# AC servo motor, 750 W, with holding brake

**Who and why**
Builders of handling, packing and small machine-tool axes need a compact servo motor that starts and stops fast and holds a vertical axis when power fails.

**Performance**
- 750 W at 3000 rpm: 2.39 N m continuous, 7.16 N m peak, 5000 rpm maximum.
- Runs from our 220 V drive: 5.1 A continuous, 15.3 A peak per phase.
- Rotor inertia at most 1.4 × 10⁻⁴ kg m², brake included.
- Smooth at low speed.
- Feedback: 17-bit incremental, serial, 5 V.
- Brake holds at least 2.5 N m without power. It releases on 24 V DC ±10 %, at no more than 10 W at 24 V. The braked shaft may rock 1° in all.

**Mounting and shaft (fixed by customers' machines)**
- Flange 80 × 80 mm, pilot 70 h7 × 3 mm, four M6 socket screws on a 90 mm circle, driven from behind.
- Shaft 19 h6 × 35 mm, key 6 × 6 × 25 mm, M6 end thread 20 mm deep.
- Shaft load 245 N across at mid-length and 98 N along, with 20,000 h bearing life at rated speed.

**Size and mass**
- Body within the flange's square, at most 200 mm behind the flange face. Cable exits up to 60 mm from the axis. Cable bends don't count.
- At most 4.5 kg.

**Environment**
- IP65, free plugs excepted. Continuous duty at 40 °C on a metal machine frame. Insulation class B.

**Leads**
- About 300 mm long, ending in 2 × 3 and 3 × 3 way plugs, 4.2 mm pitch.
- A damaged lead is replaced without opening the motor. A tug or twist must not reach the contacts.

**Business**
- 30,000 a year, middle price class.
- We are a motor works with winding, machining, press and assembly shops. Regular suppliers cover castings, forgings, extrusions, mouldings, rubber, sintered parts, gears, springs, sheet work, electronics and surface treatment.

# The design

## What the ratings ask for

750 W at 3000 rpm (314 rad/s) is 2.39 N m; the peak is three times that. The drive's 5.1 A fixes the torque constant at 2.39 / 5.1 = 0.47 N m/A or more.

The other loads are 245 N across the shaft, 17.5 mm ahead of the flange, 98 N along it, and a dropped vertical axis that the brake must hold at 2.5 N m even with a poor lining.

## How much motor fits between four M6 screws

The mounting screws lie 45 mm from the axis and have heads of 5 mm radius. A corner groove whose floor is 39.7 mm from the axis leaves 0.3 mm beside the head, and lets a long key in from behind. With 2.2 mm of wall under the groove, the stator gets 75 mm.

| Choice | Alternative | Why it loses | Taken |
|---|---|---|---|
| Core | One-piece ring, needle-wound | Full coils stand only 0.5 mm apart, so no needle passes | Twelve segments, each wound open |
| Stack length | 48 mm | 2.54 × 48/54 = 2.26 N m, below rating | 54 mm |
| Body | Die-cast pot | 1° of draft over 132 mm costs 2.3 mm, more than the wall at the grooves | Extruded housing between two cast shields |
| Brake position | Behind the rear bearing | Puts the encoder some 31 mm further from its bearing, beside lining dust | Between winding and rear bearing |
| Leads | Soldered inside | A new lead means opening the motor | Keyed plugs through windows under the outlets |

From the flange back come the front bearing, stator (31 to 85 mm), potted winding end (to 97.2), brake (103 to 134.5), rear bearing (135 to 146), encoder and cover (to 178).

## Torque without cogging

Ten surface poles face twelve teeth. Each tooth carries 32 turns of 0.9 mm wire, four coils in series per phase. I estimate 17.4 mV/rpm per phase with warm magnets, so torque is 3 × 0.0174 × 9.55 × 5.1 = 2.54 N m. At 5000 rpm the warm magnets induce √3 × 87 = 151 V between lines, and somewhat more when cold; the rest of the drive's 220 V is for the winding's own drop. At 15.3 A saturation should leave about 7.2 N m, which is hardly any margin.

Ten poles and twelve teeth cog 60 times a turn, every 6°. Two magnet rows set 3° apart cancel the main part of it.

The rotor is 40 mm over the magnets and 40.5 mm over a glass band, in a 41.3 mm bore: a 0.4 mm gap. At 5000 rpm a row of ten 5.8 g magnets pulls 0.058 × 524² × 0.0183 / 2π = 46 N in the band, or 7 MPa over 0.25 × 26.9 mm.

Inertia: the magnet length taken as solid steel gives ½ × 0.53 × 0.02² = 1.06 × 10⁻⁴ kg m². The magnets' thin edges take off about what the shaft's ends add. Hub, disc, balance rings and the bearings' inner rings bring it to about 1.25 × 10⁻⁴.

Each coil side lies in its own film liner, and epoxy fills the rest and carries heat to the housing. Copper loss is 3 × 5.1² × 0.5 = 39 W cold, and about 54 W at 120 °C.

## Shaft and bearings

The front bearing, a 6204, locates the shaft. A retainer clamps its outer ring; a collar and circlip hold its inner ring. The rear 6202 floats against a wave washer of up to 78 N, so heat can lengthen the shaft.

The lip seal runs on the same 19 mm as the customers' hubs, and the step to the bearing's 20 mm lies 1.1 mm behind the flange face. A seal on the 20 mm would bring the step out to 3.5 mm ahead of that face, and leave the hubs 31.5 of their 35 mm.

- Bearing centres are 129.1 mm apart and the side load hangs 28.9 mm ahead, so the front takes 245 × 158 / 129.1 = 300 N.
- Worst thrust is 98 + 78 = 176 N. Equivalent load is 0.56 × 300 + 2 × 176 = 520 N. Against 12.7 kN this gives 14,600 million turns, or 80,000 h.
- Shaft bending at the front bearing is 32 × 245 × 28.9 / (π × 20³) = 9 MPa. Even tripled by the notch of a groove, that is far below the 250 MPa or so that C45 bears in lasting reversed bending. Stiffness and standard seats set the diameters, not strength.

## A brake that fails closed

Six springs of 34 N press an armature on a disc that rubs between 45 and 55 mm diameter. Two faces at 25 mm radius and friction 0.35 hold 2 × 0.35 × 204 × 0.025 = 3.6 N m. At friction 0.25 it is still 2.55 N m, but springs 10% weak make that 2.3 N m, and a hanging load could sink. The lining must therefore be one guaranteed to 0.3 for life: on weak springs, which lose another 0.13 mm × 7.5 N/mm = 1 N each as it wears, it holds 2 × 0.3 × 178 × 0.025 = 2.67 N m. Each brake's hold must be measured before it leaves, and that of worn ones tested, as 7% is little to spare.

The coil has 1400 turns and 70 ohm, so it takes 24² / 70 = 8.2 W. Hot at 130 °C it has 100 ohm, and at 21.6 V it gives 300 ampere-turns. I estimate 400 N across the new 0.15 mm gap and 230 N across 0.28 mm, against 225 N from strong springs. That leaves 0.13 mm for wear, less about 0.04 mm of tolerance. Armature, disc and spacers are therefore ground or faced to thickness.

Rocking comes from 0.15 mm in the splines at 15.5 mm radius (0.55°) and 0.15 mm at the spacers at 30.5 mm (0.28°): 0.84°, or 0.9° with tolerances.

## Keeping water out and leads replaceable

O-rings close the three body joints, a lip seal closes the shaft, and a rubber seal lies under each cable exit. The nine screws that reach the inside have O-rings under their heads. Each rubber seal carries a grommet that closes on the cable. A ferrule crimped square on the sheath lies between ribs in the outlet and takes pull and twist. The earth core has a spare turn, so it comes taut last.

## Pieces at 30,000 a year

Dies and moulds pay at this volume; the castings are machined only at seats, joints and some holes.

| Pieces | Material | Process and what it asks |
|---|---|---|
| Housing | Aluminium 6063-T6 | Extruded, so one section throughout; bored, tapped |
| Shields, encoder cover | Aluminium A380 | Die-cast with 1° draft outside; seats and joints machined |
| Stator and rotor laminations | M400-50A, 0.5 mm | Progressive die, bonded by varnish |
| Shaft | Steel C45 | Turned, milled, ground between centres |
| Balance rings | Aluminium 6061-T6 | Turned, shrunk on |
| Brake body, hub | Sintered steel | Pressed along the axis; body drilled and slotted, hub bore ground |
| Armature, counter plate | DC01 | Stamped; friction faces ground |
| Bearing retainer | S355 | Stamped, tapped |
| Friction disc | Bakelite lining | Hot-pressed, faced |
| Brake spacers | 11SMnPb30 | Turned |
| Encoder mount | Stainless 301, 0.3 mm | Progressive die |
| Insulators, bobbin, outlets, brake lead cover | PBT-GF30 V0 | Injection-moulded |
| Slot liners, labels | PET film | Die-cut; liners folded hot |
| Seals under outlets | NBR | Compression-moulded |
| Coil pins, ring board | Brass C260, FR4 | Cut from wire and knurled; etched in six layers |
| Brake springs | Spring steel | Coiled |

Bought: bearings, lip seal, O-rings, magnets, wire, resin, keys, screws, plugs and the 46 mm encoder. The encoder sits on a 1:10 taper and a flexible mount, so shaft run-out hardly loads its bearings.

## Building on a magnetised rotor

The rotor gets its front bearing, shield and retainer, then stands on the shaft's tip. The housed stator is guided down over it. Brake, rear bearing and rear shield are built on the bench as one unit. It is pressed on by the bearing's inner ring, through a 22 mm hole in the shield, so no balls carry the force. Encoder, cover and leads follow. The lip seal comes after them, over a thin sleeve that keeps its lip off the keyway's edges.

A new encoder lead needs only its outlet off; a new power lead needs the outlet and the brake lead cover off. For a new lining, leads, cover and encoder come off, and a puller in the two mount holes draws the rear unit.

## Verdict on the brief

| Target | Verdict |
|---|---|
| Continuous torque | To be tested; 2.54 N m estimated, before seal friction and iron loss |
| 5000 rpm | To be tested; 151 V induced of the drive's 220 V |
| Peak torque | To be tested; 7.2 N m estimated against 7.16 |
| Inertia | Met: about 1.25 × 10⁻⁴ kg m², limit 1.4 × 10⁻⁴ |
| Low-speed smoothness | To be tested |
| Feedback | Met by the bought encoder: 17-bit incremental, serial, 5 V |
| Brake torque | Missed with a poor lining: at 0.25 the 2.55 N m leaves nothing for weak springs, which hold 2.3 N m; with friction of 0.35 it is 3.6 N m |
| Brake power | Met: 8.2 W at 24 V, limit 10 W |
| Brake release at 21.6 V | To be tested, hot and worn; 230 N against 225 N |
| Braked rocking | Met when new: 0.9° of the 1° allowed; growth with wear to be tested |
| Flange, key, end thread | Met as given: 80 × 80 mm, pilot 70 h7 × 3 mm, four 6.6 mm holes for M6 on 90 mm; key 6 × 6 × 25 mm; M6, 20 mm deep |
| Shaft 19 h6 × 35 mm | Met: 19 h6 over the whole 35 mm, and on to the step 1.1 mm behind the flange face |
| Shaft loads, 20,000 h | Met for bearing fatigue, with 80,000 h; grease life to be tested |
| Length, exits | Met: 179.5 mm of 200 over the cover screws' heads, 53.7 mm of 60 |
| Body within the flange's square | Met: the metal keeps to 80 × 80 mm; over the rating label it is 80 + 0.1 = 80.1 mm, within the ±0.3 mm usual for a size given without limits |
| Mass | 3.8 kg estimated; to be weighed |
| IP65 | To be tested |
| Continuous duty at 40 °C, class B | To be tested; the machine frame must take part of the heat |
| Leads and plugs | Met: about 340 and 300 mm, with plugs of 2 × 3 and 3 × 3 ways at 4.2 mm, replaced from outside |
| Tug and twist | To be tested |
| Middle price class | Not costed; suppliers' prices and our own hours must be added up before release |

The trade-off I accept is a lining that can't be changed without pulling the rear shield. Two thin margins stay open:

- Peak torque. If it falls short, the stack must grow, or each tooth take 34 turns, for which there is room; these raise the 151 V at 5000 rpm to 160 V.
- Brake wear. The 0.09 mm left after tolerances must be worked out as a number of emergency stops. If that is too few, the brake needs a coil with more pull.

Besides the tests, the costing and these open points, one change holds up release, and the model that follows doesn't have it yet:

- Brake lining, as loads hang on it. One guaranteed to 0.3 for life has still to be found, and its friction proven hot and worn.

design.py (build123d, millimetres) builds the pieces and their assembly, and ends with product, the parts list, where each made piece names the folder of its shop programs. Its other words: bodies: what moves as one, the first standing still; joins: how the copies of a body hold; joints: a tree, each at 0 in the pose drawn; after: joints that move first; flexible: thin and springy; stops: copies that meet at the end of a range; springs: their two ends; cables: drawn only; order: each copy with the way it comes from, and how far; show: about six seconds of the product at work; stands: false if it is held, hung or bolted down; mounted: what a wall, door or bench holds; in_place: wound, tied or threaded where it sits; yearly: how many are made in a year; spec: the ratings, loads, sizes and flows of such a product; drives: what moves each axis; tools: tool points with their payload; tolerances: datums, sizes and fits that matter, by piece. Part 1 of 3:

FILE: design.py
"""AC servo motor, 750 W, 80 mm flange, with holding brake and encoder.

Round pieces are built about their own z axis, which runs from the flange to the rear; y is up.
Sizes that end in _AT are depths behind the flange face. The outlets are built with x toward the shaft and z up.
"""
from math import cos, radians, sin, sqrt, tan

from build123d import *


# ---- Body
FRAME = 80
AXIS_HEIGHT = FRAME / 2
LENGTH = 178
HOUSING_AT, REAR_SHIELD_AT, COVER_AT = 11.5, 143.5, 149
RIB_EDGE, RIB_R = 26, 3  # half width and edge radius of the four flats
GROOVE_FLOOR, GROOVE_R = 39.7, 2  # corner grooves: room for M6 mounting screws
PORT = (22, 35.5)  # body screws; the cover screws mirror them
DRAFT, CORE_DRAFT, PIN_DRAFT = 1, 3, 1.5
SHUT_OFF = 3  # draft of the openings in side walls, along whose edges the halves of a mould shut on each other
STOCK, CAST_R, WEB_R = 0.5, 0.8, 1.5  # stock on faces that are machined, and inside radii of castings
LEAD_IN = 0.5
SPIGOT_L, SPIGOT_PLAY, SPIGOT_WALL, COVER_SPIGOT_WALL = 5.5, 0.05, 3.4, 2.5
CORD, GLAND_AT, GLAND_W, GLAND_DEPTH = 1.5, 1.5, 2, 1.15  # O-ring grooves to ISO 3601-2
PITCH = {2.5: 0.45, 3: 0.5, 4: 0.7, 6: 1}
CLEAR = {2.5: 2.9, 3: 3.4, 4: 4.5}

# ---- Front shield: servo flange 80, pilot 70 h7, 4 x M6 on a circle of 90
FLANGE_T, FLANGE_R = 8, 7
MOUNT_CIRCLE, MOUNT_HOLE = 90, 6.6
EDGE_BREAK = 0.3  # on the mounting holes
PILOT_D, PILOT_H, PILOT_BORE = 69.99, 3, 65.4
NOSE_D, NOSE_H, CHANNEL_AT = 50, 2.5, 2
NOTCH_W, NOTCH_AT = 8.5, 4.7
SEAL_D, SEAL_W, SEAL_LIP_D = 27, 4, 24  # shaft seal 19 x 27 x 4
RELIEF_D, RELIEF_AT = 40, 2.8
POCKET_CIRCLE, POCKET_W, POCKET_SPAN, POCKET_AT = 61.4, 8, 90, 5
RETAINER_CIRCLE, RETAINER_ANGLES = 58, (90, 210, 330)
PAD_D, PAD_RADIUS = 7.6, 33.5
SAVER_MIDDLE, SAVER_W = (36.1, 20.2), 3.8  # metal savers in the ribs
RETAINER_D, RETAINER_BORE, RETAINER_T = 67, 41.5, 3.04

# ---- Bearings: bore, outside, width, inner ring's outside; shaft seats k5, bores H7
FRONT_BEARING, FRONT_BEARING_AT = (20, 47, 14, 28.6), 4.4  # 6204, located
REAR_BEARING, REAR_BEARING_AT = (15, 35, 11, 21.4), 135  # 6202, floating
BEARING_GRIP, SEAT_PLAY = 0.005, 0.015
RETAINER_AT = FRONT_BEARING_AT + FRONT_BEARING[2]
BOSS_AT = RETAINER_AT - 0.15  # the bearing may be 0.12 narrow, and must still stand proud to be clamped
CIRCLIP_GROOVE, CIRCLIP_T = 19, 1.2  # DIN 471 20 x 1.2
WASHER_D, WASHER_BORE, SHIM_T = 34.5, 28, 0.3
WAVE_T, WAVE_GAP, WAVE_PRESS = 0.4, 2, 0.2  # 3 high when free: 58 N, and 38 to 78 N over tolerances and heat
SHIM_AT = REAR_BEARING_AT + REAR_BEARING[2]

# ---- Housing
HOUSING_L = REAR_SHIELD_AT - HOUSING_AT
STATOR_SEAT, HOUSING_BORE = 75, 73
BODY_THREAD_L, COVER_THREAD_L, COVER_HOLE_L, TOP_THREAD_L = 12, 9, 11.5, 7
PHASE_PLUG_AT, PHASE_WINDOW, BRAKE_PLUG_AT, BRAKE_WINDOW = 99.5, (16, 6), 123, (9, 5.5)  # the lead's plugs go in through these
EARTH_AT = 116
DOWEL_AT, DOWEL_D, DOWEL_L, DOWEL_WALL, DOWEL_GRIP = 78, 3, 4, 0.6, 0.02  # goes in first and clocks the stator as it slides home

# ---- Stator: twelve segments, each wound while it is open; four coils in series to a phase, in star, 0.5 ohm.
# With the magnets at 100 C and the iron's saturation: 17.4 mV/rpm, 2.5 N m at 5.1 A and 7.2 N m at 15.3 A
TEETH, FIRST_TOOTH, TURNS = 12, 30, 32  # layers of 10, 10, 8 and 4 turns; there is room for 34
HALF_PITCH = 180 / TEETH
SHEET, SHEETS, STACK_AT = 0.5, 108, 31
STACK_L = SHEET * SHEETS
STACK_END = STACK_AT + STACK_L
STATOR_D, STATOR_BORE = STATOR_SEAT + 0.09, 41.3
TOOTH_W, SHOE_BACK, SLOT_FLOOR, SLOT_R, SLOT_MOUTH = 6.6, 21.9, 32.7, 0.3, 2.5
JOINT_RADIUS, JOINT_R, JOINT_PLAY = 35.7, 0.9, 0.02  # tongue and groove between the segments
PEG_RADIUS, PEG_SLOT, PEG_PLAY, PEG_L = 33.6, (2.8, 1.4), 0.1, 2
INDEX_W, INDEX_FLOOR = DOWEL_D + 0.1, FRAME / 2 - DOWEL_L - 0.2  # a groove in each back lines up its stack; the top one takes the dowel
# Insulation for 220 V, class B: each liner closes round its coil side and laps the insulators at both ends, and resin fills the rest
LINER_T, LINER_CUFF, LINER_LAP, LINER_PLAY = 0.2, 2.5, 2.5, 0.03
LINER_L = STACK_L + 2 * LINER_CUFF
SADDLE_R = 0.6
SADDLE_H = LINER_CUFF + SADDLE_R
COIL_IN, COIL_OUT = SHOE_BACK + LINER_T, SLOT_FLOOR - LINER_T
COIL_KNEE, BUILD_IN, BUILD_OUT, WIRE_D = 30.9, 1.9, 4.5, 0.9
CHEEK_T, CHEEK_W, CHEEK_H, WALL_T, WALL_W, WALL_BACK_W, POST_D, POST_H = 1, 10.4, 5.4, 3, 14, 8, 2.4, 9.2
WALL_H, PIN_RADIUS = SADDLE_H + BUILD_OUT, SLOT_FLOOR + WALL_T / 2
PIN_OFFSET, PIN_D, PIN_L, PIN_DEPTH, PIN_POINT, PIN_GRIP = 2.8, 1, 7.5, 3.5, 0.2, 0.01  # the foot is knurled
BOARD_AT = STACK_END + POST_H
BOARD_D, BOARD_BORE, BOARD_T, BOARD_HOLE = 71.4, 42.4, 1.6, 1.3
TERMINAL_RADIUS, TERMINAL_PITCH = 24, 5  # U, V, W
RESIN_AT, RESIN_END, RESIN_PLAY = 22.5, 97.2, 0.4  # covers coils, pins and pads

# ---- Rotor: 10 poles in two staggered rows
POLES, STAGGER = 10, 3
CORE_D, CORE_SEAT, CORE_PLAY = 33, 22, 0.06
ROTOR_D, MAGNET_EDGE, MAGNET_SPAN, BOND = 40, 1.4, 33, 0.04
MAGNET_L = STACK_L / 2 - 0.1
FENCE_W, FENCE_H = 0.8, 0.6  # ribs between the magnets
BAND_T = 0.25
RING_D, RING_T, RING_GRIP = 38, 4, 0.05  # shrunk on
CORE_KEYWAY_W, CORE_KEYWAY_DEPTH = 4, 1.3

# ---- Shaft: end 19 h6 x 35, key DIN 6885 6 x 6 x 25, end thread M6
SHAFT_D, SHAFT_OUT, STEP_AT = 18.99, 35, 1.1  # the seal runs on the 19 too, and the step to the bearing's 20 lies behind its lip
KEY_W, KEY_L, KEYWAY_DEPTH, KEY_GRIP = 6, 25, 3.5, 0.03  # the keys are h9 as sold, their keyways P9
END_THREAD, END_THREAD_L, END_HOLE_L = 6, 20, 24
COLLAR_D, COLLAR_END = 26, STACK_AT - RING_T
HUB_SEAT, HUB_GRIP, NECK_D, STUB_D = 19, 0.018, 18.5, 12  # the sintered hub takes a light press fit, H5/n4
TAPER_AT, TAPER_L, TAPER_D, TAPER = 154, 10, 9, 1 / 10  # encoder taper 9 mm, 1:10
GROOVE_W, RELIEF_DEPTH = 1.3, 0.2
STUB_THREAD_L, STUB_HOLE_L = 8, 10.5

# ---- Brake: six springs of 34 N on two faces at a radius of 25 hold 3.6 N m with a friction of 0.35, and 2.5 N m down to 0.25.
# At 130 C and 21.6 V the coil gives 300 ampere-turns: 400 N across the new gap, and 230 N across 0.28, against 225 N of strong springs
BRAKE_AT, BRAKE_L, BRAKE_D, BRAKE_BORE = 113.5, 21, 68, 20
COIL_POCKET_IN, COIL_POCKET_OUT, COIL_POCKET_L = 35, 54, 16.8
BRAKE_CIRCLE, SPACER_ANGLES = 61, (30, 150, 270)
LEG_CIRCLE, BRAKE_ANGLES = 59, (45, 165, 280)  # uneven, so that the brake fits its shield with the socket on top only
BRAKE_THREAD_L, BRAKE_HOLE_L = 6.5, 8.5
SPRINGS, SPRING_D, SPRING_WIRE, SPRING_FREE, SPRING_COILS = 6, 4.5, 0.8, 17.7, 11
SPRING_POCKET, SPRING_POCKET_L = 4.8, 13
AIR_GAP, ARMATURE_T, DISC_T, PLATE_T = 0.15, 3.3, 4, 3  # armature, disc and spacers are cut to size: the gap holds 0.04, and the rest to 0.28 is left for wear
LINING_BORE, DISC_RECESS = 45, 0.3  # the disc rubs on its outer ring only
DISC_D, PLATE_D, PLATE_BORE, SPACER_D, SPACER_BORE, SPACER_PLAY, SPACER_EDGE = 55, 70, 42, 5, 3.2, 0.15, 0.2
SPACER_L = AIR_GAP + ARMATURE_T + DISC_T
SPRING_L = SPRING_POCKET_L + AIR_GAP
ARMATURE_AT = BRAKE_AT - AIR_GAP - ARMATURE_T
DISC_AT = ARMATURE_AT - DISC_T
PLATE_AT = DISC_AT - PLATE_T
HUB_AT, HUB_L, HUB_LEAD_IN, HUB_LAND = 99.7, 10, 0.7, 0.2
SPLINES, SPLINE_ROOT, SPLINE_TIP, SPLINE_FLANK, SPLINE_LEAD_IN = 18, 29, 33, 30, 0.3
SPLINE_PLAY, SPLINE_CLEAR = 0.15, 0.3  # along the circle and across it; with the spacers' play the braked shaft rocks 0.9 degrees in all
HUB_KEY_W, HUB_KEY_L, HUB_KEY_DEPTH, HUB_KEY_PLAY = 4, 8, 2.5, 0.06  # DIN 6885 A 4 x 4 x 8
HUB_KEYWAY_R = 0.8  # the corners of the hub's keyway are rounded above the key
BOBBIN_L, BOBBIN_WALL, BOBBIN_R, BOBBIN_PLAY, WINDING_D = 16.4, 0.9, 0.4, 0.2, 53
BOBBIN_AT = BRAKE_AT + COIL_POCKET_L - BOBBIN_L
START_SLIT, BRAKE_WIRE_D = 1.2, 0.25  # the winding's start comes up through the front flange
COUNTERSINK = 2.24 * 3  # for ISO 10642 M3

# ---- Rear shield, cover and encoder
SHIELD_T = COVER_AT - REAR_SHIELD_AT
WEB_T, HOUSE_D, HOUSE_BACK, SHAFT_HOLE = 3, 41, 7, 22  # a tube presses the bearing's inner ring on through the hole
LEG_W, LEG_IN, LEG_OUT, STUD_D, STUD_RADIUS, STUD_H, BRAKE_PLAY = 7, 22, 33, 4.5, 34.2, 1.5, 0.2
LEG_RADIUS = HOUSING_BORE / 2 - 0.3
WING_CIRCLE, WING_ANGLE, WING_BOSS_W, WING_BOSS_L = 58, 15, 6.5, 2.5  # the two holes also take a puller, which draws off shield, bearing and brake as one
COVER_L = LENGTH - COVER_AT
COVER_SEAT, COVER_WALL, COVER_R = 72, 2.5, 1.5
HEAD_NOTCH_R, HEAD_NOTCH_L, RECESS_R, RECESS_L = 4, 4.6, 3.4, 1.5
LIGHTENING_D, LIGHTENING_L = 5, 19
MOUNT_AT, MOUNT_T = COVER_AT + SPIGOT_L, 0.3
MOUNT_BORE, WING_ROOT, WING_TIP, WING_W, WING_NECK, WING_SLOT = 14, 25.5, 33, 9, 4, 2
BEAM_W, BEAM_GAP, FOOT_BEAM_L, WING_BEAM_L, WING_BEAM_RADIUS = 0.7, 1, 30, 24, 24
ENCODER_D, ENCODER_L, FOOT_CIRCLE, FOOT_D, FOOT_H, FOOT_THREAD_L = 46, 18.6, 30, 6, 1, 6
ENCODER_AT = MOUNT_AT + MOUNT_T + FOOT_H
ENCODER_HUB_D, ENCODER_HUB_AT, ENCODER_HUB_L, ENCODER_HUB_WEB = 14, 155, 13, 3
BOARD_PLUG_AT, BOARD_PLUG_OFFSET, BOARD_WINDOW = 172.2, 1.7, (10, 6)  # the encoder's plug goes in through the closed cover
WARNING_LABEL, RATING_LABEL, RATING_LABEL_AT, LABEL_T = (42, 33), (56, 32), 60, 0.1

# ---- Outlets
SHELL, SHELL_R, SEAL_T, SEAL_GAP, SQUEEZE = 1.6, 0.5, 1, 0.8, 0.2
SCREW_OFFSET, SCREW_BOSS, SCREW_NOTCH = 7.5, 5.4, 5.8
POST_FOOT = 4.4  # leaves a band of seal outside each screw
SEAM_AT, SEAM_GAP = 99.5, 0.3
OUTLET_W, OUTLET_H, OUTLET_L, OUTLET_R, NOTCH_FLOOR = 21.5, 13, 25.5, 0.6, 10
OUTLET_SCREW_AT, TAIL_SCREW_AT = 89, 116
TAIL_L, RAMP_L, RAMP_FOOT, TAIL_NOTCH_AT, TAIL_RIDGE = 30, 9.5, 7, 112, 9
TONGUE_L, TONGUE_T, TONGUE_PLAY = 3, 1, 0.1
POWER_CABLE, POWER_CABLE_H = 7.6, 6.4
GROMMET_WALL, GROMMET_L = 1.1, 3.5
SMALL_OUTLET_AT, SMALL_OUTLET_L, SMALL_OUTLET_W, SMALL_OUTLET_H, SMALL_OUTLET_CUT = 177, 18.5, 24, 14.5, 6.5
SMALL_NOTCH_FLOOR, SMALL_SEAT = 11.5, 39.2
SMALL_SCREWS = ((3.5, SCREW_OFFSET), (11.6, -SCREW_OFFSET))
ENCODER_CABLE, ENCODER_CABLE_H = 6, 7.6
LUG_D, LUG_T, LUG_L, LUG_BARREL, LUG_ANGLE, STAR_T = 6, 0.6, 8.5, 3.2, 30, 0.4
# A ferrule crimped square on each sheath lies in a pocket of its outlet, which takes pull, push and twist
FERRULE_WALL, FERRULE_R, FERRULE_PLAY, POWER_FERRULE_L, ENCODER_FERRULE_L, ANCHOR_T = 0.8, 1.2, 0.1, 5, 3, 1.2
FERRULE_AT = GROMMET_L + ANCHOR_T + FERRULE_PLAY
POWER_CORE, BRAKE_CORE, CORE_PITCH, EARTH_LOOP_R = 1.6, 1.4, 1.8, 5  # a spare turn leaves the earth core slack when the others are taut

# ---- Keyed plugs inside the motor: width, thickness, length, and how deep each sits in its socket
PHASE_PLUG, BRAKE_PLUG, BOARD_PLUG = (14, 4, 15, 6), (5.4, 3, 11.5, 6), (7, 2.6, 12, 4)
PLUG_PROUD, PLUG_PLAY, PLUG_KEY, SOCKET_WALL = 1, 0.1, 1.2, 0.9  # each stands proud of its window, so no wire touches metal
BRAKE_PITCH, TAG_L = 2.5, 2
SOCKET_SLOT_W = BRAKE_PLUG[0] + 2 * SOCKET_WALL + PLUG_PLAY
SOCKET_SLOT_L = BRAKE_PLUG_AT - BRAKE_AT + BRAKE_PLUG[1] / 2 + SOCKET_WALL

# ---- Plugs: 2 x 3 and 3 x 3 ways on a pitch of 4.2
WAY, SILO_W, SILO_BORE, SILO_L = 4.2, 3.7, 2.2, 9.5
POWER_BODY = (13.8, 9.6, 10)
HOOD_L, HOOD_W, HOOD_H, HOOD_NECK_H, PLUG_BODY_L, PLUG_BODY_W = 20, 19, 16.5, 11, 10.5, 14
HOOD_NECK_L, HOOD_MOUTH_L, HOOD_SCREW_OFFSET, HOOD_RECESS_W = 8, 5.5, 6, 14
SHRINK_T, SHRINK_L = 0.4, 22


# ---- Sketches and small solids that several pieces share
def lean(depth, angle):
    return depth * tan(radians(angle))


def polar(radius, angle):
    return radius * cos(radians(angle)), radius * sin(radians(angle))


def turned(point, angle):
    x, y, _ = Vector(point[:2]).rotate(Axis.Z, angle)
    return x, y


ON_BASE = (Align.CENTER, Align.CENTER, Align.MIN)
QUARTERS = (0, 90, 180, 270)
BODY_PORTS = [turned(PORT, a) for a in QUARTERS]
COVER_PORTS = [turned(PORT[::-1], a) for a in QUARTERS]
MOUNT_HOLES = [polar(MOUNT_CIRCLE / 2, a + 45) for a in QUARTERS]
RETAINER_HOLES = [polar(RETAINER_CIRCLE / 2, a) for a in RETAINER_ANGLES]
SPACER_HOLES = [polar(BRAKE_CIRCLE / 2, a) for a in SPACER_ANGLES]
BRAKE_HOLES = [polar(LEG_CIRCLE / 2, a) for a in BRAKE_ANGLES]
SPRING_HOLES = [polar(BRAKE_CIRCLE / 2, k * 360 / SPRINGS) for k in range(SPRINGS)]
WING_HOLES = [polar(WING_CIRCLE / 2, WING_ANGLE + a) for a in (0, 180)]
FOOT_HOLES = [polar(FOOT_CIRCLE / 2, WING_ANGLE + a) for a in (90, 270)]
TOOTH_ANGLES = [FIRST_TOOTH + k * 360 / TEETH for k in range(TEETH)]
TOOTH_PINS = [(PIN_RADIUS, side * PIN_OFFSET) for side in (-1, 1)]
PIN_HOLES = [turned(pin, a) for a in TOOTH_ANGLES for pin in TOOTH_PINS]
TERMINALS = [(side * TERMINAL_PITCH, TERMINAL_RADIUS) for side in (1, 0, -1)]
OUTLET_SCREWS = [(SEAM_AT - OUTLET_SCREW_AT, side * SCREW_OFFSET) for side in (-1, 1)]
TAIL_SCREWS = [(SEAM_AT - TAIL_SCREW_AT, side * SCREW_OFFSET) for side in (-1, 1)]


def outline(corners, plane=Plane.XY):
    """A face through corners (x, y) or (x, y, radius)."""
    with BuildSketch(plane) as sketch:
        with BuildLine():
            Polyline(*[c[:2] for c in corners], close=True)
        make_face()
        for x, y, radius in (c for c in corners if len(c) == 3):
            fillet(sketch.vertices().sort_by_distance((x, y, 0))[0], radius)
    return sketch.sketch


def half_section(corners):
    """A face through corners (r, z) or (r, z, radius), to revolve about z."""
    return outline(corners, Plane.XZ)


def annulus(outside, bore, z=0):
    with BuildSketch(Plane.XY.offset(z)) as sketch:
        Circle(outside / 2)
        Circle(bore / 2, mode=Mode.SUBTRACT)
    return sketch.sketch


def discs(centres, d, z=0):
    with BuildSketch(Plane.XY.offset(z)) as sketch:
        with Locations(*centres):
            Circle(d / 2)
    return sketch.sketch


def drafted(sketch, height, angle=DRAFT):
    """A level sketch extruded along z, with its sides leaning in."""
    solids = []
    for face in sketch.faces():
        with BuildPart() as prism:
            extrude(face, height, dir=(0, 0, 1))
            draft(prism.faces().filter_by(lambda f: abs(f.normal_at().Z) < 0.5), Plane(face.center(), z_dir=(0, 0, height)), angle)
        solids += prism.solids()
    return Part(solids)


def cored_holes(centres, d, start, end):
    """Core pins that are d across at start and widen toward end."""
    with BuildPart() as pins:
        with Locations(*[Plane((x, y, start), z_dir=(0, 0, end - start)) for x, y in centres]):
            Cone(d / 2, d / 2 + lean(abs(end - start), PIN_DRAFT), abs(end - start), align=ON_BASE)
    return pins.part


def body_corners():
    """The section of the body: four flats with a groove at each corner."""
    floor_end = GROOVE_FLOOR * sqrt(2) - RIB_EDGE
    quarter = [(FRAME / 2, RIB_EDGE, RIB_R), (floor_end, RIB_EDGE, GROOVE_R), (RIB_EDGE, floor_end, GROOVE_R), (RIB_EDGE, FRAME / 2, RIB_R)]
    return [(*turned(c, a), c[2]) for a in QUARTERS for c in quarter]


def spigot_corners(d, root, way):
    """The turned outside of a spigot from its root to its tip, with O-ring groove and lead-in."""
    r = (d - SPIGOT_PLAY) / 2
    steps = [(r, 0), (r, GLAND_AT), (r - GLAND_DEPTH, GLAND_AT), (r - GLAND_DEPTH, GLAND_AT + GLAND_W), (r, GLAND_AT + GLAND_W),
             (r, SPIGOT_L - LEAD_IN), (r - LEAD_IN, SPIGOT_L)]
    return [(radius, root + way * z) for radius, z in steps]


def plug_section(plug, play=0):
    """A plug's section, with the groove that keys it."""
    width, thickness = plug[:2]
    with BuildSketch() as section:
        Rectangle(width + play, thickness + play)
        with Locations((0, thickness / 2)):
            Rectangle(PLUG_KEY - play, PLUG_KEY - play, mode=Mode.SUBTRACT)
    return section.sketch


def inner_plug(plug):
    with BuildPart() as body:
        extrude(plug_section(plug), plug[2])
        chamfer(body.edges().group_by(Axis.Z)[0].filter_by(lambda edge: edge.length > PLUG_KEY), 0.3)
    return body.part


def plug_seat(plug, depth, top, across=0):
    """The level plane on which a plug stands in its socket, under a window whose face is top over the axis."""
    return Plane((across, top + PLUG_PROUD - plug[2], depth), x_dir=(1, 0, 0), z_dir=(0, 1, 0))


def socket(plug, seat, foot):
    """A socket round a plug's seat; it reaches down to foot over the axis."""
    width, thickness, _, depth = plug
    with BuildPart() as body:
        with BuildSketch(seat.offset(depth)):
            Rectangle(width + 2 * SOCKET_WALL, thickness + 2 * SOCKET_WALL)
        extrude(amount=foot - seat.origin.Y - depth)
        extrude(seat * plug_section(plug, PLUG_PLAY), depth, mode=Mode.SUBTRACT)
    return body.part


# ---- Body
def front_shield_casting():
    """Parted at the floor of the screw notches."""
    seat_r, back = FRONT_BEARING[1] / 2 - STOCK, BOSS_AT + STOCK
    pilot_r, spigot_r, spigot_end = PILOT_D / 2 + STOCK, STATOR_SEAT / 2 + STOCK, HOUSING_AT + SPIGOT_L + STOCK
    front, nose = -PILOT_H - STOCK, -NOSE_H
    with BuildPart() as casting:
        with BuildSketch(Plane.XY.offset(NOTCH_AT), mode=Mode.PRIVATE) as flange:
            RectangleRounded(FRAME, FRAME, FLANGE_R)
        add(drafted(flange.sketch, -NOTCH_AT - STOCK))
        add(drafted(flange.sketch, FLANGE_T - NOTCH_AT))
        add(drafted(outline(body_corners(), Plane.XY.offset(NOTCH_AT)), HOUSING_AT + STOCK - NOTCH_AT))
        # pilot and spigot
        revolve(half_section([(0, front), (pilot_r, front), (pilot_r + 0.15, -STOCK, CAST_R), (pilot_r + 1.2, -STOCK), (spigot_r + 1.2, HOUSING_AT + STOCK),
                              (spigot_r + 0.2, HOUSING_AT + STOCK, CAST_R), (spigot_r, spigot_end), (0, spigot_end)]))
        # channel round the nose
        revolve(half_section([(0, front), (PILOT_BORE / 2, front), (PILOT_BORE / 2 - 0.4, CHANNEL_AT, 0.5), (NOSE_D / 2 + 0.4, CHANNEL_AT, 0.5),
                              (NOSE_D / 2, nose, 1), (0, nose)]), mode=Mode.SUBTRACT)
        # three pockets between the bearing's boss and the spigot
        with BuildPart(mode=Mode.SUBTRACT) as pockets:
            with BuildSketch(Plane.XY.offset(spigot_end), mode=Mode.PRIVATE) as kidneys:
                for angle in RETAINER_ANGLES:
                    SlotArc(Edge.make_circle(POCKET_CIRCLE / 2, start_angle=-POCKET_SPAN / 2, end_angle=POCKET_SPAN / 2), POCKET_W, rotation=angle + 60)
            add(drafted(kidneys.sketch, POCKET_AT - spigot_end, CORE_DRAFT))
            fillet(pockets.edges().group_by(Axis.Z)[0], WEB_R)
        # the bearing's boss, and three pads for the retainer's screws
        with BuildSketch(Plane.XY.offset(spigot_end), mode=Mode.PRIVATE) as boss:
            Circle((POCKET_CIRCLE - POCKET_W) / 2 - 0.2)
            with Locations(*RETAINER_HOLES):
                Circle(PAD_D / 2)
        add(drafted(boss.sketch, back - spigot_end, CORE_DRAFT))
        # cored seats of seal and bearing
        revolve(half_section([(0, nose), (SEAL_D / 2 - STOCK, nose), (SEAL_D / 2 - STOCK - 0.2, nose + SEAL_W - STOCK), (SEAL_LIP_D / 2 - STOCK, nose + SEAL_W - STOCK),
                              (SEAL_LIP_D / 2 - STOCK - 0.2, NOTCH_AT), (0, NOTCH_AT)]), mode=Mode.SUBTRACT)
        revolve(half_section([(0, NOTCH_AT), (RELIEF_D / 2 - STOCK, NOTCH_AT), (RELIEF_D / 2, FRONT_BEARING_AT + STOCK), (seat_r - 0.4, FRONT_BEARING_AT + STOCK, CAST_R),
                              (seat_r + 0.2, back), (0, back)]), mode=Mode.SUBTRACT)
        # notches for the heads of the body screws
        add(drafted(side_notches(BODY_PORTS, NOTCH_W, -STOCK, [a + 90 for a in QUARTERS]), NOTCH_AT + STOCK, CORE_DRAFT), mode=Mode.SUBTRACT)
        # cored screw holes; the ribs without one are cored out from behind
        add(cored_holes(BODY_PORTS, CLEAR[4], NOTCH_AT, HOUSING_AT + STOCK), mode=Mode.SUBTRACT)
        with BuildPart(mode=Mode.SUBTRACT) as savers:
            with BuildSketch(Plane.XY.offset(HOUSING_AT + STOCK), mode=Mode.PRIVATE) as slots:
                with PolarLocations(0, 4):
                    SlotCenterPoint(SAVER_MIDDLE, PORT[::-1], SAVER_W)
            add(drafted(slots.sketch, POCKET_AT - HOUSING_AT - STOCK, CORE_DRAFT))
            fillet(savers.edges().group_by(Axis.Z)[0], CAST_R)
        for end in (CHANNEL_AT, back):
            add(cored_holes(RETAINER_HOLES, CLEAR[3] - 0.2, NOTCH_AT, end), mode=Mode.SUBTRACT)
        for end in (-STOCK, FLANGE_T):
            add(cored_holes(MOUNT_HOLES, MOUNT_HOLE - 2 * STOCK, NOTCH_AT, end), mode=Mode.SUBTRACT)
    return casting.part


def make_front_shield():
    seat_r, seal_end = (FRONT_BEARING[1] + SEAT_PLAY) / 2, SEAL_W - NOSE_H
    spigot_end = HOUSING_AT + SPIGOT_L
    with BuildPart() as shield:
        add(front_shield_casting())
        # turned all over: flange face, pilot, spigot, and the seats of seal and bearing
        revolve(half_section([
            (SEAL_D / 2 + LEAD_IN, -PILOT_H), (PILOT_D / 2 - LEAD_IN, -PILOT_H), (PILOT_D / 2, LEAD_IN - PILOT_H), (PILOT_D / 2, 0), (FRAME, 0),
            (FRAME, HOUSING_AT), *spigot_corners(STATOR_SEAT, HOUSING_AT, 1), (PAD_RADIUS, spigot_end), (PAD_RADIUS, BOSS_AT),
            (seat_r + LEAD_IN, BOSS_AT), (seat_r, BOSS_AT - LEAD_IN), (seat_r, FRONT_BEARING_AT), (RELIEF_D / 2, FRONT_BEARING_AT),
            (RELIEF_D / 2, RELIEF_AT), (SEAL_LIP_D / 2, RELIEF_AT), (SEAL_LIP_D / 2, seal_end), (SEAL_D / 2, seal_end),
            (SEAL_D / 2, LEAD_IN - NOSE_H), (SEAL_D / 2 + LEAD_IN, -NOSE_H)]), mode=Mode.INTERSECT)
        with Locations(*[Plane((x, y, 0), z_dir=(0, 0, -1)) for x, y in MOUNT_HOLES]):
            CounterSinkHole(MOUNT_HOLE / 2, MOUNT_HOLE / 2 + EDGE_BREAK, FLANGE_T, counter_sink_angle=90)
    return shield.part


def housing_top_holes():
    """(x, z, thread) of the tapped holes in the top: four for the outlet, one for the earth lug."""
    return [(-y, SEAM_AT - x - HOUSING_AT, 2.5) for x, y in OUTLET_SCREWS + TAIL_SCREWS] + [(0, EARTH_AT - HOUSING_AT, 3)]


def make_housing():
    seat_r, bore_r, shoulder, rear_seat = STATOR_SEAT / 2, HOUSING_BORE / 2, STACK_END - HOUSING_AT, HOUSING_L - SPIGOT_L - LEAD_IN
    top = Plane.XZ.offset(-FRAME / 2)
    with BuildPart() as housing:
        extrude(outline(body_corners()), HOUSING_L, dir=(0, 0, 1))
        # seats of stator and spigots
        revolve(half_section([(0, 0), (seat_r + LEAD_IN, 0), (seat_r, 2 * LEAD_IN), (seat_r, shoulder), (bore_r, shoulder), (bore_r, rear_seat), (seat_r, rear_seat),
                              (seat_r, HOUSING_L - 2 * LEAD_IN), (seat_r + LEAD_IN, HOUSING_L), (0, HOUSING_L)]), mode=Mode.SUBTRACT)
        # screw ports, tapped M4 at both ends, and M3 holes for the cover
        extrude(discs(BODY_PORTS, 4 - PITCH[4]), HOUSING_L, mode=Mode.SUBTRACT)
        extrude(discs(BODY_PORTS, 4), BODY_THREAD_L, mode=Mode.SUBTRACT)
        extrude(discs(BODY_PORTS, 4, HOUSING_L), -BODY_THREAD_L, mode=Mode.SUBTRACT)
        extrude(discs(COVER_PORTS, 3, HOUSING_L), -COVER_THREAD_L, mode=Mode.SUBTRACT)
        extrude(discs(COVER_PORTS, 3 - PITCH[3], HOUSING_L), -COVER_HOLE_L, mode=Mode.SUBTRACT)
        # windows for the plugs, dowel hole and tapped holes under the power outlet
        with BuildSketch(top):
            for depth, window in ((PHASE_PLUG_AT, PHASE_WINDOW), (BRAKE_PLUG_AT, BRAKE_WINDOW)):
                with Locations((0, depth - HOUSING_AT)):
                    SlotOverall(*window)
            with Locations((0, DOWEL_AT - HOUSING_AT)):
                Circle(DOWEL_D / 2)
            for x, z, thread in housing_top_holes():
                with Locations((x, z)):
                    Circle(thread / 2)
        extrude(amount=FRAME / 8, mode=Mode.SUBTRACT)
    return housing.part


BRAKE_FACE = BRAKE_AT + BRAKE_L - REAR_SHIELD_AT  # these three in the rear shield's own z
SEAT_MOUTH = REAR_BEARING_AT - REAR_SHIELD_AT
SEAT_FLOOR = SHIM_AT + SHIM_T + WAVE_GAP - REAR_SHIELD_AT


def rear_shield_casting():
    """Parted at the rear face of its web. All but its rim is."""
    front_r, rear_r, seat_r = STATOR_SEAT / 2 + STOCK, COVER_SEAT / 2 + STOCK, REAR_BEARING[1] / 2 - STOCK
    front, back, web = -SPIGOT_L - STOCK, SHIELD_T + SPIGOT_L + STOCK, SHIELD_T - WEB_T
    front_in, rear_in, mouth = STATOR_SEAT / 2 - SPIGOT_WALL, COVER_SEAT / 2 - COVER_SPIGOT_WALL, SEAT_MOUTH - STOCK
    with BuildPart() as casting:
        rim = outline(body_corners(), Plane.XY.offset(SHIELD_T))
        add(drafted(rim, -SHIELD_T - STOCK))
        add(drafted(rim, STOCK))
        extrude(discs([(0, 0)], 2 * front_in - 1, -STOCK), SHIELD_T + 2 * STOCK, mode=Mode.SUBTRACT)
        # spigots, web and bearing house
        revolve(half_section([
            (front_r, front), (front_r + 0.2, -STOCK, CAST_R), (front_r + 1.2, -STOCK), (rear_r + 1.2, SHIELD_T + STOCK), (rear_r + 0.2, SHIELD_T + STOCK, CAST_R),
            (rear_r, back), (rear_in, back), (rear_in - 0.4, SHIELD_T, CAST_R),
            (HOUSE_D / 2, SHIELD_T, CAST_R), (HOUSE_D / 2 - 1, HOUSE_BACK), (SHAFT_HOLE / 2 + 0.1, HOUSE_BACK), (SHAFT_HOLE / 2, SHIELD_T),
            (SHAFT_HOLE / 2 + 0.1, SEAT_FLOOR - STOCK), (seat_r - 0.4, SEAT_FLOOR - STOCK, CAST_R), (seat_r + 0.2, mouth), (HOUSE_D / 2, mouth),
            (HOUSE_D / 2 + 0.6, web, WEB_R), (front_in - 0.6, web, WEB_R), (front_in, front)]))
        # three legs carry the brake, and their studs centre it
        for angle in BRAKE_ANGLES:
            with BuildSketch(Plane.XY.offset(web), mode=Mode.PRIVATE) as leg:
                with Locations(polar((LEG_IN + LEG_OUT) / 2 + 0.5, angle)):
                    SlotCenterToCenter(LEG_OUT - LEG_IN - 1, LEG_W + 0.9, rotation=angle)
            add(drafted(leg.sketch, BRAKE_FACE - STOCK - web, 2))
        add(drafted(discs([polar(STUD_RADIUS, a) for a in BRAKE_ANGLES], STUD_D, BRAKE_FACE - STOCK), -STUD_H, CORE_DRAFT))
        # bosses for the encoder mount
        with BuildSketch(Plane.XY.offset(SHIELD_T), mode=Mode.PRIVATE) as bosses:
            with PolarLocations((WING_CIRCLE + WING_BOSS_L) / 2, 2, WING_ANGLE):
                SlotCenterToCenter(WING_BOSS_L, WING_BOSS_W + 0.6)
        add(drafted(bosses.sketch, back - SHIELD_T, CORE_DRAFT))
        # cored screw holes
        add(cored_holes(BRAKE_HOLES, CLEAR[3], SHIELD_T, BRAKE_FACE - STOCK), mode=Mode.SUBTRACT)
        for ports, screw in ((BODY_PORTS, 4), (COVER_PORTS, 3)):
            for end in (-STOCK, SHIELD_T + STOCK):
                add(cored_holes(ports, CLEAR[screw], SHIELD_T, end), mode=Mode.SUBTRACT)
    return casting.part


def make_rear_shield():
    seat_r, brake_r, back = (REAR_BEARING[1] + SEAT_PLAY) / 2, (BRAKE_D + BRAKE_PLAY) / 2, SHIELD_T + SPIGOT_L
    stud_end = BRAKE_FACE - STUD_H
    with BuildPart() as shield:
        add(rear_shield_casting())
        # turned: joint faces, spigots, brake seat and bearing seat
        revolve(half_section([
            (0, SEAT_FLOOR), (seat_r, SEAT_FLOOR), (seat_r, SEAT_MOUTH + LEAD_IN), (seat_r + LEAD_IN, SEAT_MOUTH), (LEG_IN, SEAT_MOUTH), (LEG_IN, BRAKE_FACE),
            (brake_r, BRAKE_FACE), (brake_r, stud_end + LEAD_IN), (brake_r + LEAD_IN, stud_end), (LEG_RADIUS, stud_end), (LEG_RADIUS, -SPIGOT_L),
            *spigot_corners(STATOR_SEAT, 0, -1)[::-1], (FRAME, 0), (FRAME, SHIELD_T), *spigot_corners(COVER_SEAT, SHIELD_T, 1), (0, back)]), mode=Mode.INTERSECT)
        extrude(discs(WING_HOLES, 3, back), -back, mode=Mode.SUBTRACT)
    return shield.part


def corner_notches(corner, radius, z):
    """Notches round a screw head in each of four ribs, open to the rib's outer face and to the corner groove."""
    with BuildSketch(Plane.XY.offset(z)) as sketch:
        with PolarLocations(0, 4):
            with Locations((corner[0] - radius, corner[1] - radius)):
                RectangleRounded(5 * radius, 5 * radius, radius, align=Align.MIN)
    return sketch.sketch


def cover_outside():
    with BuildPart() as cover:
        section = outline(body_corners())
        add(drafted(section, COVER_L))
        fillet(cover.edges().group_by(Axis.Z)[-1], COVER_R)
        add(drafted(section, -STOCK))
        add(drafted(corner_notches(PORT[::-1], RECESS_R, COVER_L), -RECESS_L, CORE_DRAFT), mode=Mode.SUBTRACT)
    return cover.part


def head_notches():
    """Room for the heads of the rear body screws."""
    return drafted(corner_notches(PORT, HEAD_NOTCH_R, -STOCK), HEAD_NOTCH_L + STOCK, SHUT_OFF)


def cover_casting():
    """Parted at its joint face."""
    mouth_r, floor = COVER_SEAT / 2 - STOCK, COVER_L - COVER_WALL
    with BuildPart() as casting:
        add(cover_outside())
        revolve(half_section([(0, -STOCK), (mouth_r, -STOCK), (mouth_r - lean(floor, 2), floor, WEB_R), (0, floor)]), mode=Mode.SUBTRACT)
        add(head_notches(), mode=Mode.SUBTRACT)
        add(cored_holes(COVER_PORTS, CLEAR[3] - 0.2, COVER_L - RECESS_L, -STOCK), mode=Mode.SUBTRACT)
        # the ribs behind the notches are cored out
        add(drafted(discs(BODY_PORTS, LIGHTENING_D, HEAD_NOTCH_L), LIGHTENING_L, 2), mode=Mode.SUBTRACT)
    return casting.part


def cover_top_holes():
    """(x, z) of the encoder outlet's screws in the cover."""
    return [(-y, SMALL_OUTLET_AT - x - COVER_AT) for x, y in SMALL_SCREWS]


SEAT_W, SEAT_START, SEAT_R = SMALL_OUTLET_W + 0.6, SMALL_OUTLET_AT - SMALL_OUTLET_L - 0.3 - COVER_AT, 3.5


def make_encoder_cover():
    seat_r, seat_l = COVER_SEAT / 2, SPIGOT_L + LEAD_IN
    seat = Plane.XZ.offset(-SMALL_SEAT)
    with BuildPart() as cover:
        add(cover_casting())
        # joint face and seat
        revolve(half_section([(0, -STOCK), (FRAME, -STOCK), (FRAME, 0), (seat_r + LEAD_IN, 0), (seat_r, 2 * LEAD_IN), (seat_r, seat_l), (0, seat_l)]), mode=Mode.SUBTRACT)
        # level seat of the outlet, with its holes
        with BuildSketch(seat):
            with Locations((0, SEAT_START)):
                RectangleRounded(SEAT_W, COVER_L, SEAT_R, align=(Align.CENTER, Align.MIN))
        extrude(amount=-1, mode=Mode.SUBTRACT)
        with BuildSketch(seat):
            with Locations(*cover_top_holes()):
                Circle(2.5 / 2)
            with Locations((BOARD_PLUG_OFFSET, BOARD_PLUG_AT - COVER_AT)):
                SlotOverall(*BOARD_WINDOW)
        extrude(amount=FRAME / 10, mode=Mode.SUBTRACT)
    return cover.part


def make_bearing_retainer():
    with BuildPart() as retainer:
        extrude(annulus(RETAINER_D, RETAINER_BORE), RETAINER_T)
        extrude(discs(RETAINER_HOLES, 3), RETAINER_T, mode=Mode.SUBTRACT)
    return retainer.part


# ---- Stator: the pieces of a segment are built with its tooth along +x
def sector():
    return outline([(0, 0), polar(STATOR_D, -HALF_PITCH), polar(STATOR_D, HALF_PITCH)])


def off_joint(x, gap):
    """The point at x that lies gap inside the segment's share of the circle, on the +y side."""
    return x, lean(x, HALF_PITCH) - gap / cos(radians(HALF_PITCH))


def half_slots():
    start = STATOR_BORE / 2 - 2
    corners = [(start, SLOT_FLOOR), off_joint(start, SLOT_MOUTH / 2), (*off_joint(SHOE_BACK, SLOT_MOUTH / 2), SLOT_R), (SHOE_BACK, TOOTH_W / 2, SLOT_R),
               (SLOT_FLOOR, TOOTH_W / 2, SLOT_R), (SLOT_FLOOR, SLOT_FLOOR)]
    with BuildSketch() as slots:
        add(outline(corners))
        mirror(about=Plane.XZ)
    return slots.sketch


def index_groove():
    with BuildSketch() as groove:
        with Locations((INDEX_FLOOR, 0)):
            RectangleRounded(INDEX_W, INDEX_W, SLOT_R, align=(Align.MIN, Align.CENTER))
    return groove.sketch


def peg_section(play=0):
    with BuildSketch() as section:
        with Locations((PEG_RADIUS, 0)):
            SlotOverall(PEG_SLOT[0] - play, PEG_SLOT[1] - play)
    return section.sketch


def make_stator_lamination():
    with BuildPart() as lamination:
        with BuildSketch():
            add(annulus(STATOR_D, STATOR_BORE))
            add(sector(), mode=Mode.INTERSECT)
            for cut in (half_slots(), index_groove(), peg_section()):
                add(cut, mode=Mode.SUBTRACT)
            with Locations(polar(JOINT_RADIUS, HALF_PITCH)):
                Circle(JOINT_R)
            with Locations(polar(JOINT_RADIUS, -HALF_PITCH)):
                Circle(JOINT_R + JOINT_PLAY, mode=Mode.SUBTRACT)
        extrude(amount=SHEET)
    return lamination.part


def liner_corners(inset):
    """The liner's section, inset from its outer face: lap, shoe, tooth, slot floor, and the flap that is folded over the wound coil."""
    radius, under_flap = 2 * LINER_T - inset, 2 * LINER_PLAY + LINER_T + inset
    along = lambda x, gap: Vector(off_joint(x, gap)) + Vector(polar(lean(inset, HALF_PITCH), HALF_PITCH))
    return [tuple(along(SHOE_BACK + LINER_LAP, under_flap))[:2], (*off_joint(SHOE_BACK + inset, under_flap), radius), (SHOE_BACK + inset, TOOTH_W / 2 + inset, radius),
            (SLOT_FLOOR - inset, TOOTH_W / 2 + inset, radius), (*off_joint(SLOT_FLOOR - inset, LINER_PLAY + inset), radius), tuple(along(COIL_IN, LINER_PLAY + inset))[:2]]


def make_slot_liner():
    """Lies on the tooth's +y side, and on the other when turned end over end; z = 0 is its middle."""
    with BuildPart() as liner:
        extrude(outline(liner_corners(0) + liner_corners(LINER_T)[::-1]), LINER_L / 2, both=True)
    return liner.part


def make_tooth_insulator():
    """Stands on the end of a tooth, between the cuffs of its two liners."""
    cheek_x, back = SHOE_BACK - CHEEK_T / 2, SLOT_FLOOR + WALL_T
    wall = [(SLOT_FLOOR, WALL_W / 2, 0.5), (back - 1, WALL_W / 2, 0.5), (back, WALL_BACK_W / 2, 2)]
    with BuildPart() as insulator:
        with Locations(((cheek_x + PIN_RADIUS) / 2, 0)):
            Box(PIN_RADIUS - cheek_x, TOOTH_W, SADDLE_H, align=ON_BASE)
        fillet(insulator.edges().filter_by(Axis.X).group_by(Axis.Z)[-1], SADDLE_R)
        # cheek and wall keep the coil on the tooth
        with BuildSketch(mode=Mode.PRIVATE) as cheek:
            with Locations((cheek_x, 0)):
                RectangleRounded(CHEEK_T, CHEEK_W, 0.3)
        add(drafted(cheek.sketch, CHEEK_H))
        add(drafted(outline([(x, -y, r) for x, y, r in wall] + wall[::-1]), WALL_H))
        # post for the board, peg, and holes for the coil pins
        add(drafted(discs([(PIN_RADIUS, 0)], POST_D, WALL_H), POST_H - WALL_H))
        add(drafted(peg_section(PEG_PLAY), -PEG_L))
        extrude(discs(TOOTH_PINS, PIN_D - PIN_GRIP, WALL_H), -PIN_DEPTH, mode=Mode.SUBTRACT)
    return insulator.part


def make_coil_pin():
    with BuildPart() as pin:
        Cylinder(PIN_D / 2, PIN_L, align=ON_BASE)
        chamfer(pin.edges().filter_by(GeomType.CIRCLE), PIN_POINT)
    return pin.part


def coil_section(x, build):
    with BuildSketch(Plane.YZ.offset(x)) as section:
        RectangleRounded(TOOTH_W + 2 * (LINER_T + build), STACK_L + 2 * (SADDLE_H + build), SADDLE_R + build)
    return section.sketch


def coil_envelope():
    """All that the wound pack encloses, with both ends hooked round the pins; z = 0 is the middle of the stack."""
    tail_z, tail_x = STACK_L / 2 + WALL_H + 0.1, COIL_OUT - WIRE_D
    with BuildPart() as envelope:
        loft([coil_section(COIL_IN, BUILD_IN), coil_section(COIL_KNEE, BUILD_OUT), coil_section(COIL_OUT, BUILD_OUT)], ruled=True)
        extrude(discs([(tail_x, y) for _, y in TOOTH_PINS], 1.2 * WIRE_D, tail_z + WIRE_D), -2 * WIRE_D)
        with BuildSketch(Plane.XY.offset(tail_z)):
            with Locations(*TOOTH_PINS):
                Circle(PIN_D / 2 + WIRE_D)
                Rectangle(PIN_RADIUS - tail_x, WIRE_D, align=(Align.MAX, Align.CENTER))
                Circle(PIN_D / 2 + 0.02, mode=Mode.SUBTRACT)
            with Locations((PIN_RADIUS + PIN_POINT, 0)):
                Rectangle(WALL_T, WALL_W, align=(Align.MIN, Align.CENTER), mode=Mode.SUBTRACT)
        extrude(amount=WIRE_D)
    return envelope.part


def make_stator_coil():
    with BuildPart() as coil:
        add(coil_envelope())
        extrude(coil_section(COIL_IN, 0), COIL_OUT - COIL_IN, mode=Mode.SUBTRACT)
        flanks = coil.faces().filter_by(Plane.YZ).filter_by(lambda face: face.area > STACK_L)
        fillet(flanks.edges(), WIRE_D / 3)
    return coil.part


def make_ring_board():
    with BuildPart() as board:
        extrude(annulus(BOARD_D, BOARD_BORE), BOARD_T)
        extrude(discs(PIN_HOLES + TERMINALS, BOARD_HOLE), BOARD_T, mode=Mode.SUBTRACT)
    return board.part


PHASE_SEAT = plug_seat(PHASE_PLUG, PHASE_PLUG_AT, FRAME / 2)


def make_phase_socket():
    """Stands on the ring board and opens upward; built in its place in the motor."""
    foot, face = TERMINAL_RADIUS - 1.5, BOARD_AT + BOARD_T
    with BuildPart() as header:
        add(socket(PHASE_PLUG, PHASE_SEAT, foot))
        base = header.faces().sort_by(Axis.Z)[0]
        extrude(base, base.center().Z - face)
        extrude(discs(TERMINALS, PIN_D, face), -BOARD_T - 0.6)
    return header.part


def wound_segment():
    """The room that a wound segment takes from the resin, in its place along the motor."""
    insulator, middle = make_tooth_insulator(), STACK_AT + STACK_L / 2
    with BuildPart() as segment:
        with BuildSketch(Plane.XY.offset(STACK_AT)):
            add(sector())
            add(half_slots(), mode=Mode.SUBTRACT)
        extrude(amount=STACK_L)
        with BuildSketch(Plane.XY.offset(middle)):
            with Locations(((SHOE_BACK + SLOT_FLOOR) / 2, 0)):
                Rectangle(SLOT_FLOOR - SHOE_BACK, STATOR_D)
            add(sector(), mode=Mode.INTERSECT)
        extrude(amount=LINER_L / 2, both=True)
        add([Pos(0, 0, middle) * coil_envelope(), Pos(0, 0, STACK_AT) * Rot(180, 0, 0) * insulator, Pos(0, 0, STACK_END) * insulator])
        extrude(discs(TOOTH_PINS, BOARD_HOLE, STACK_END), WALL_H - PIN_DEPTH + PIN_L)
    return segment.part


def make_stator_resin():
    """Cast round the closed ring: a cap at each end, joined through the slots' mouths. What runs between the turns is not drawn"""
    bore, front, rear = STATOR_BORE / 2, (STATOR_SEAT - RESIN_PLAY) / 2, (HOUSING_BORE - RESIN_PLAY) / 2
    segment = wound_segment()
    with BuildPart() as resin:
        revolve(half_section([(bore + LEAD_IN, RESIN_AT), (front, RESIN_AT), (front, STACK_AT), (SLOT_FLOOR, STACK_AT), (SLOT_FLOOR, STACK_END), (rear, STACK_END),
                              (rear, RESIN_END - LEAD_IN), (rear - LEAD_IN, RESIN_END), (bore, RESIN_END), (bore, RESIN_AT + LEAD_IN)]))
        extrude(annulus(BOARD_D, BOARD_BORE, BOARD_AT), BOARD_T, mode=Mode.SUBTRACT)
        add(make_phase_socket(), mode=Mode.SUBTRACT)
        extrude(index_groove().rotate(Axis.Z, 90), RESIN_END, mode=Mode.SUBTRACT)
        with PolarLocations(0, TEETH, FIRST_TOOTH):
            add(segment, mode=Mode.SUBTRACT)
    return resin.part

# ---- Rotor
def shaft_front_corners():
    """(r, z) from the tip to the collar."""
    end, journal, collar = SHAFT_D / 2, (FRONT_BEARING[0] + BEARING_GRIP) / 2, COLLAR_D / 2
    return [(end - 1, -SHAFT_OUT), (end, 1 - SHAFT_OUT), (end, STEP_AT), (journal, STEP_AT + LEAD_IN), (journal, RETAINER_AT), (collar, RETAINER_AT)]


def shaft_rear_corners():
    """(r, z) from the encoder's end to the collar."""
    journal, hub, core = (REAR_BEARING[0] + BEARING_GRIP) / 2, (HUB_SEAT + HUB_GRIP) / 2, (CORE_SEAT + RING_GRIP) / 2
    stub, neck, hub_end, journal_end = STUB_D / 2, NECK_D / 2, HUB_AT + HUB_L, SHIM_AT + 1
    return [((TAPER_D - TAPER * TAPER_L) / 2, TAPER_AT + TAPER_L), (TAPER_D / 2, TAPER_AT), (stub - LEAD_IN, TAPER_AT), (stub, TAPER_AT - LEAD_IN),
            (stub, journal_end), (journal - LEAD_IN, journal_end), (journal, journal_end - 1), (journal, REAR_BEARING_AT),
            (neck, REAR_BEARING_AT), (neck, hub_end + 1), (hub, hub_end), (hub, HUB_AT),
            (core - 0.3, HUB_AT), (core, HUB_AT - 1), (core, COLLAR_END), (COLLAR_D / 2, COLLAR_END)]


def shaft_grooves():
    """(floor radius, from z, to z) of the circlip's groove and the reliefs at the ground shoulders."""
    return [(CIRCLIP_GROOVE / 2, FRONT_BEARING_AT - GROOVE_W, FRONT_BEARING_AT), (FRONT_BEARING[0] / 2 - RELIEF_DEPTH, RETAINER_AT - GROOVE_W, RETAINER_AT),
            (HUB_SEAT / 2 - RELIEF_DEPTH, HUB_AT, HUB_AT + GROOVE_W), (REAR_BEARING[0] / 2 - RELIEF_DEPTH, REAR_BEARING_AT, REAR_BEARING_AT + GROOVE_W)]


def keyways():
    """(from z, to z, width, height of the floor over the axis); an end that is open runs on into the air."""
    return [(-SHAFT_OUT - KEY_W, KEY_L - SHAFT_OUT, KEY_W - KEY_GRIP, SHAFT_D / 2 - KEYWAY_DEPTH),
            (STACK_AT - CORE_KEYWAY_W / 2, HUB_AT + CORE_KEYWAY_W / 2, CORE_KEYWAY_W, CORE_SEAT / 2 - CORE_KEYWAY_DEPTH),
            (HUB_AT + (HUB_L - HUB_KEY_L) / 2, HUB_AT + (HUB_L + HUB_KEY_L) / 2, HUB_KEY_W - KEY_GRIP, HUB_SEAT / 2 - HUB_KEY_DEPTH)]


def make_shaft():
    rear = TAPER_AT + TAPER_L
    with BuildPart() as shaft:
        revolve(half_section([(0, -SHAFT_OUT), *shaft_front_corners(), *shaft_rear_corners()[::-1], (0, rear)]))
        for floor, start, end in shaft_grooves():
            extrude(annulus(COLLAR_D, 2 * floor, start), end - start, mode=Mode.SUBTRACT)
        for start, end, width, floor in keyways():
            with BuildSketch(Plane.XZ.offset(-floor)):
                with Locations((0, (start + end) / 2)):
                    SlotOverall(end - start, width, rotation=90)
            extrude(amount=-COLLAR_D / 2, mode=Mode.SUBTRACT)
        # tapped centres
        for z, way, d, thread_l, hole_l in ((-SHAFT_OUT, 1, END_THREAD, END_THREAD_L, END_HOLE_L), (rear, -1, 3, STUB_THREAD_L, STUB_HOLE_L)):
            core = (d - PITCH[d]) / 2
            hole = [(0, 0), (d / 2 + LEAD_IN, 0), (d / 2, lean(LEAD_IN, 60)), (d / 2, thread_l), (core, thread_l), (core, hole_l), (0, hole_l + lean(core, 20))]
            revolve(half_section([(r, z + way * depth) for r, depth in hole]), mode=Mode.SUBTRACT)
    return shaft.part


TAB_ANGLE = 90  # the tab stands half the stagger off a pole, so that a row of laminations turned over is staggered
POLE_ANGLES = [TAB_ANGLE + STAGGER / 2 + k * 360 / POLES for k in range(POLES)]
TAB_W, TAB_TIP = CORE_KEYWAY_W - 0.06, CORE_SEAT / 2 - CORE_KEYWAY_DEPTH + 0.2


def make_rotor_lamination():
    with BuildPart() as lamination:
        with BuildSketch():
            add(annulus(CORE_D, CORE_SEAT + RING_GRIP + CORE_PLAY))
            with PolarLocations(CORE_D / 2, POLES, POLE_ANGLES[0] + 180 / POLES):
                RectangleRounded(2 * FENCE_H, FENCE_W, 0.25)
            with Locations((0, TAB_TIP)):
                RectangleRounded(TAB_W, TAB_W, 0.3, align=(Align.CENTER, Align.MIN))
        extrude(amount=SHEET)
    return lamination.part


def make_magnet():
    inside, half = CORE_D / 2 + BOND, MAGNET_SPAN / 2
    with BuildPart() as magnet:
        with BuildSketch():
            with BuildLine():
                ThreePointArc(polar(inside, -half), (inside, 0), polar(inside, half))
                ThreePointArc(polar(inside + MAGNET_EDGE, -half), (ROTOR_D / 2, 0), polar(inside + MAGNET_EDGE, half))
                for angle in (-half, half):
                    Line(polar(inside, angle), polar(inside + MAGNET_EDGE, angle))
            make_face()
        extrude(amount=MAGNET_L, dir=(0, 0, 1))
    return magnet.part


def make_magnet_band():
    with BuildPart() as band:
        extrude(annulus(ROTOR_D + 2 * BAND_T, ROTOR_D), STACK_L)
    return band.part


def make_balance_ring():
    with BuildPart() as ring:
        extrude(annulus(RING_D, CORE_SEAT), RING_T)
        chamfer(ring.edges().filter_by(GeomType.CIRCLE), LEAD_IN)
    return ring.part


def make_shaft_key():
    """Round at its inner end; lies along z, from the shaft's tip."""
    with BuildPart() as key:
        with BuildSketch(Plane.XZ):
            Rectangle(KEY_W, KEY_L - KEY_W / 2, align=(Align.CENTER, Align.MIN))
            with Locations((0, KEY_L - KEY_W / 2)):
                Circle(KEY_W / 2)
        extrude(amount=-KEY_W)
        chamfer(key.edges().group_by(Axis.Y)[-1], 0.3)
    return key.part


def make_hub_key():
    with BuildPart() as key:
        with BuildSketch(Plane.XZ):
            SlotOverall(HUB_KEY_L, HUB_KEY_W, rotation=90)
        extrude(amount=-HUB_KEY_W)
    return key.part


# ---- Brake
def brake_body_blank():
    with BuildPart() as blank:
        extrude(annulus(BRAKE_D, BRAKE_BORE), BRAKE_L)
        extrude(annulus(COIL_POCKET_OUT, COIL_POCKET_IN), COIL_POCKET_L, mode=Mode.SUBTRACT)
    return blank.part


def make_brake_body():
    with BuildPart() as body:
        add(brake_body_blank())
        extrude(discs(SPRING_HOLES, SPRING_POCKET), SPRING_POCKET_L, mode=Mode.SUBTRACT)
        for holes, z, way in ((SPACER_HOLES, 0, 1), (BRAKE_HOLES, BRAKE_L, -1)):
            extrude(discs(holes, 3, z), way * BRAKE_THREAD_L, mode=Mode.SUBTRACT)
            extrude(discs(holes, 3 - PITCH[3], z), way * BRAKE_HOLE_L, mode=Mode.SUBTRACT)
        # open slot in the outer pole: the coil slides in with its socket on
        with Locations((0, BRAKE_D / 2)):
            Box(SOCKET_SLOT_W, BRAKE_D - COIL_POCKET_OUT + 2, SOCKET_SLOT_L, align=ON_BASE, mode=Mode.SUBTRACT)
    return body.part


BOBBIN_IN, BOBBIN_OUT = (COIL_POCKET_IN + BOBBIN_PLAY) / 2, COIL_POCKET_OUT / 2 - BOBBIN_PLAY
BARREL_R = BOBBIN_IN + BOBBIN_WALL + 0.1


def make_brake_bobbin():
    rim = BOBBIN_WALL - 0.1
    with BuildPart() as bobbin:
        revolve(half_section([(BOBBIN_IN, BOBBIN_L / 2), (BOBBIN_IN + 0.1, 0), (BOBBIN_OUT, 0), (BOBBIN_OUT, rim), (BARREL_R, BOBBIN_WALL + 0.1, BOBBIN_R),
                              (BARREL_R, BOBBIN_L - BOBBIN_WALL - 0.1, BOBBIN_R), (BOBBIN_OUT, BOBBIN_L - rim), (BOBBIN_OUT, BOBBIN_L), (BOBBIN_IN + 0.1, BOBBIN_L)]))
        slit = [(START_SLIT / 2, BARREL_R + 0.1), (START_SLIT, COIL_POCKET_OUT / 2)]
        extrude(outline(slit + [(-x, y) for x, y in slit[::-1]]), BOBBIN_L / 4, dir=(0, 0, 1), mode=Mode.SUBTRACT)
    return bobbin.part
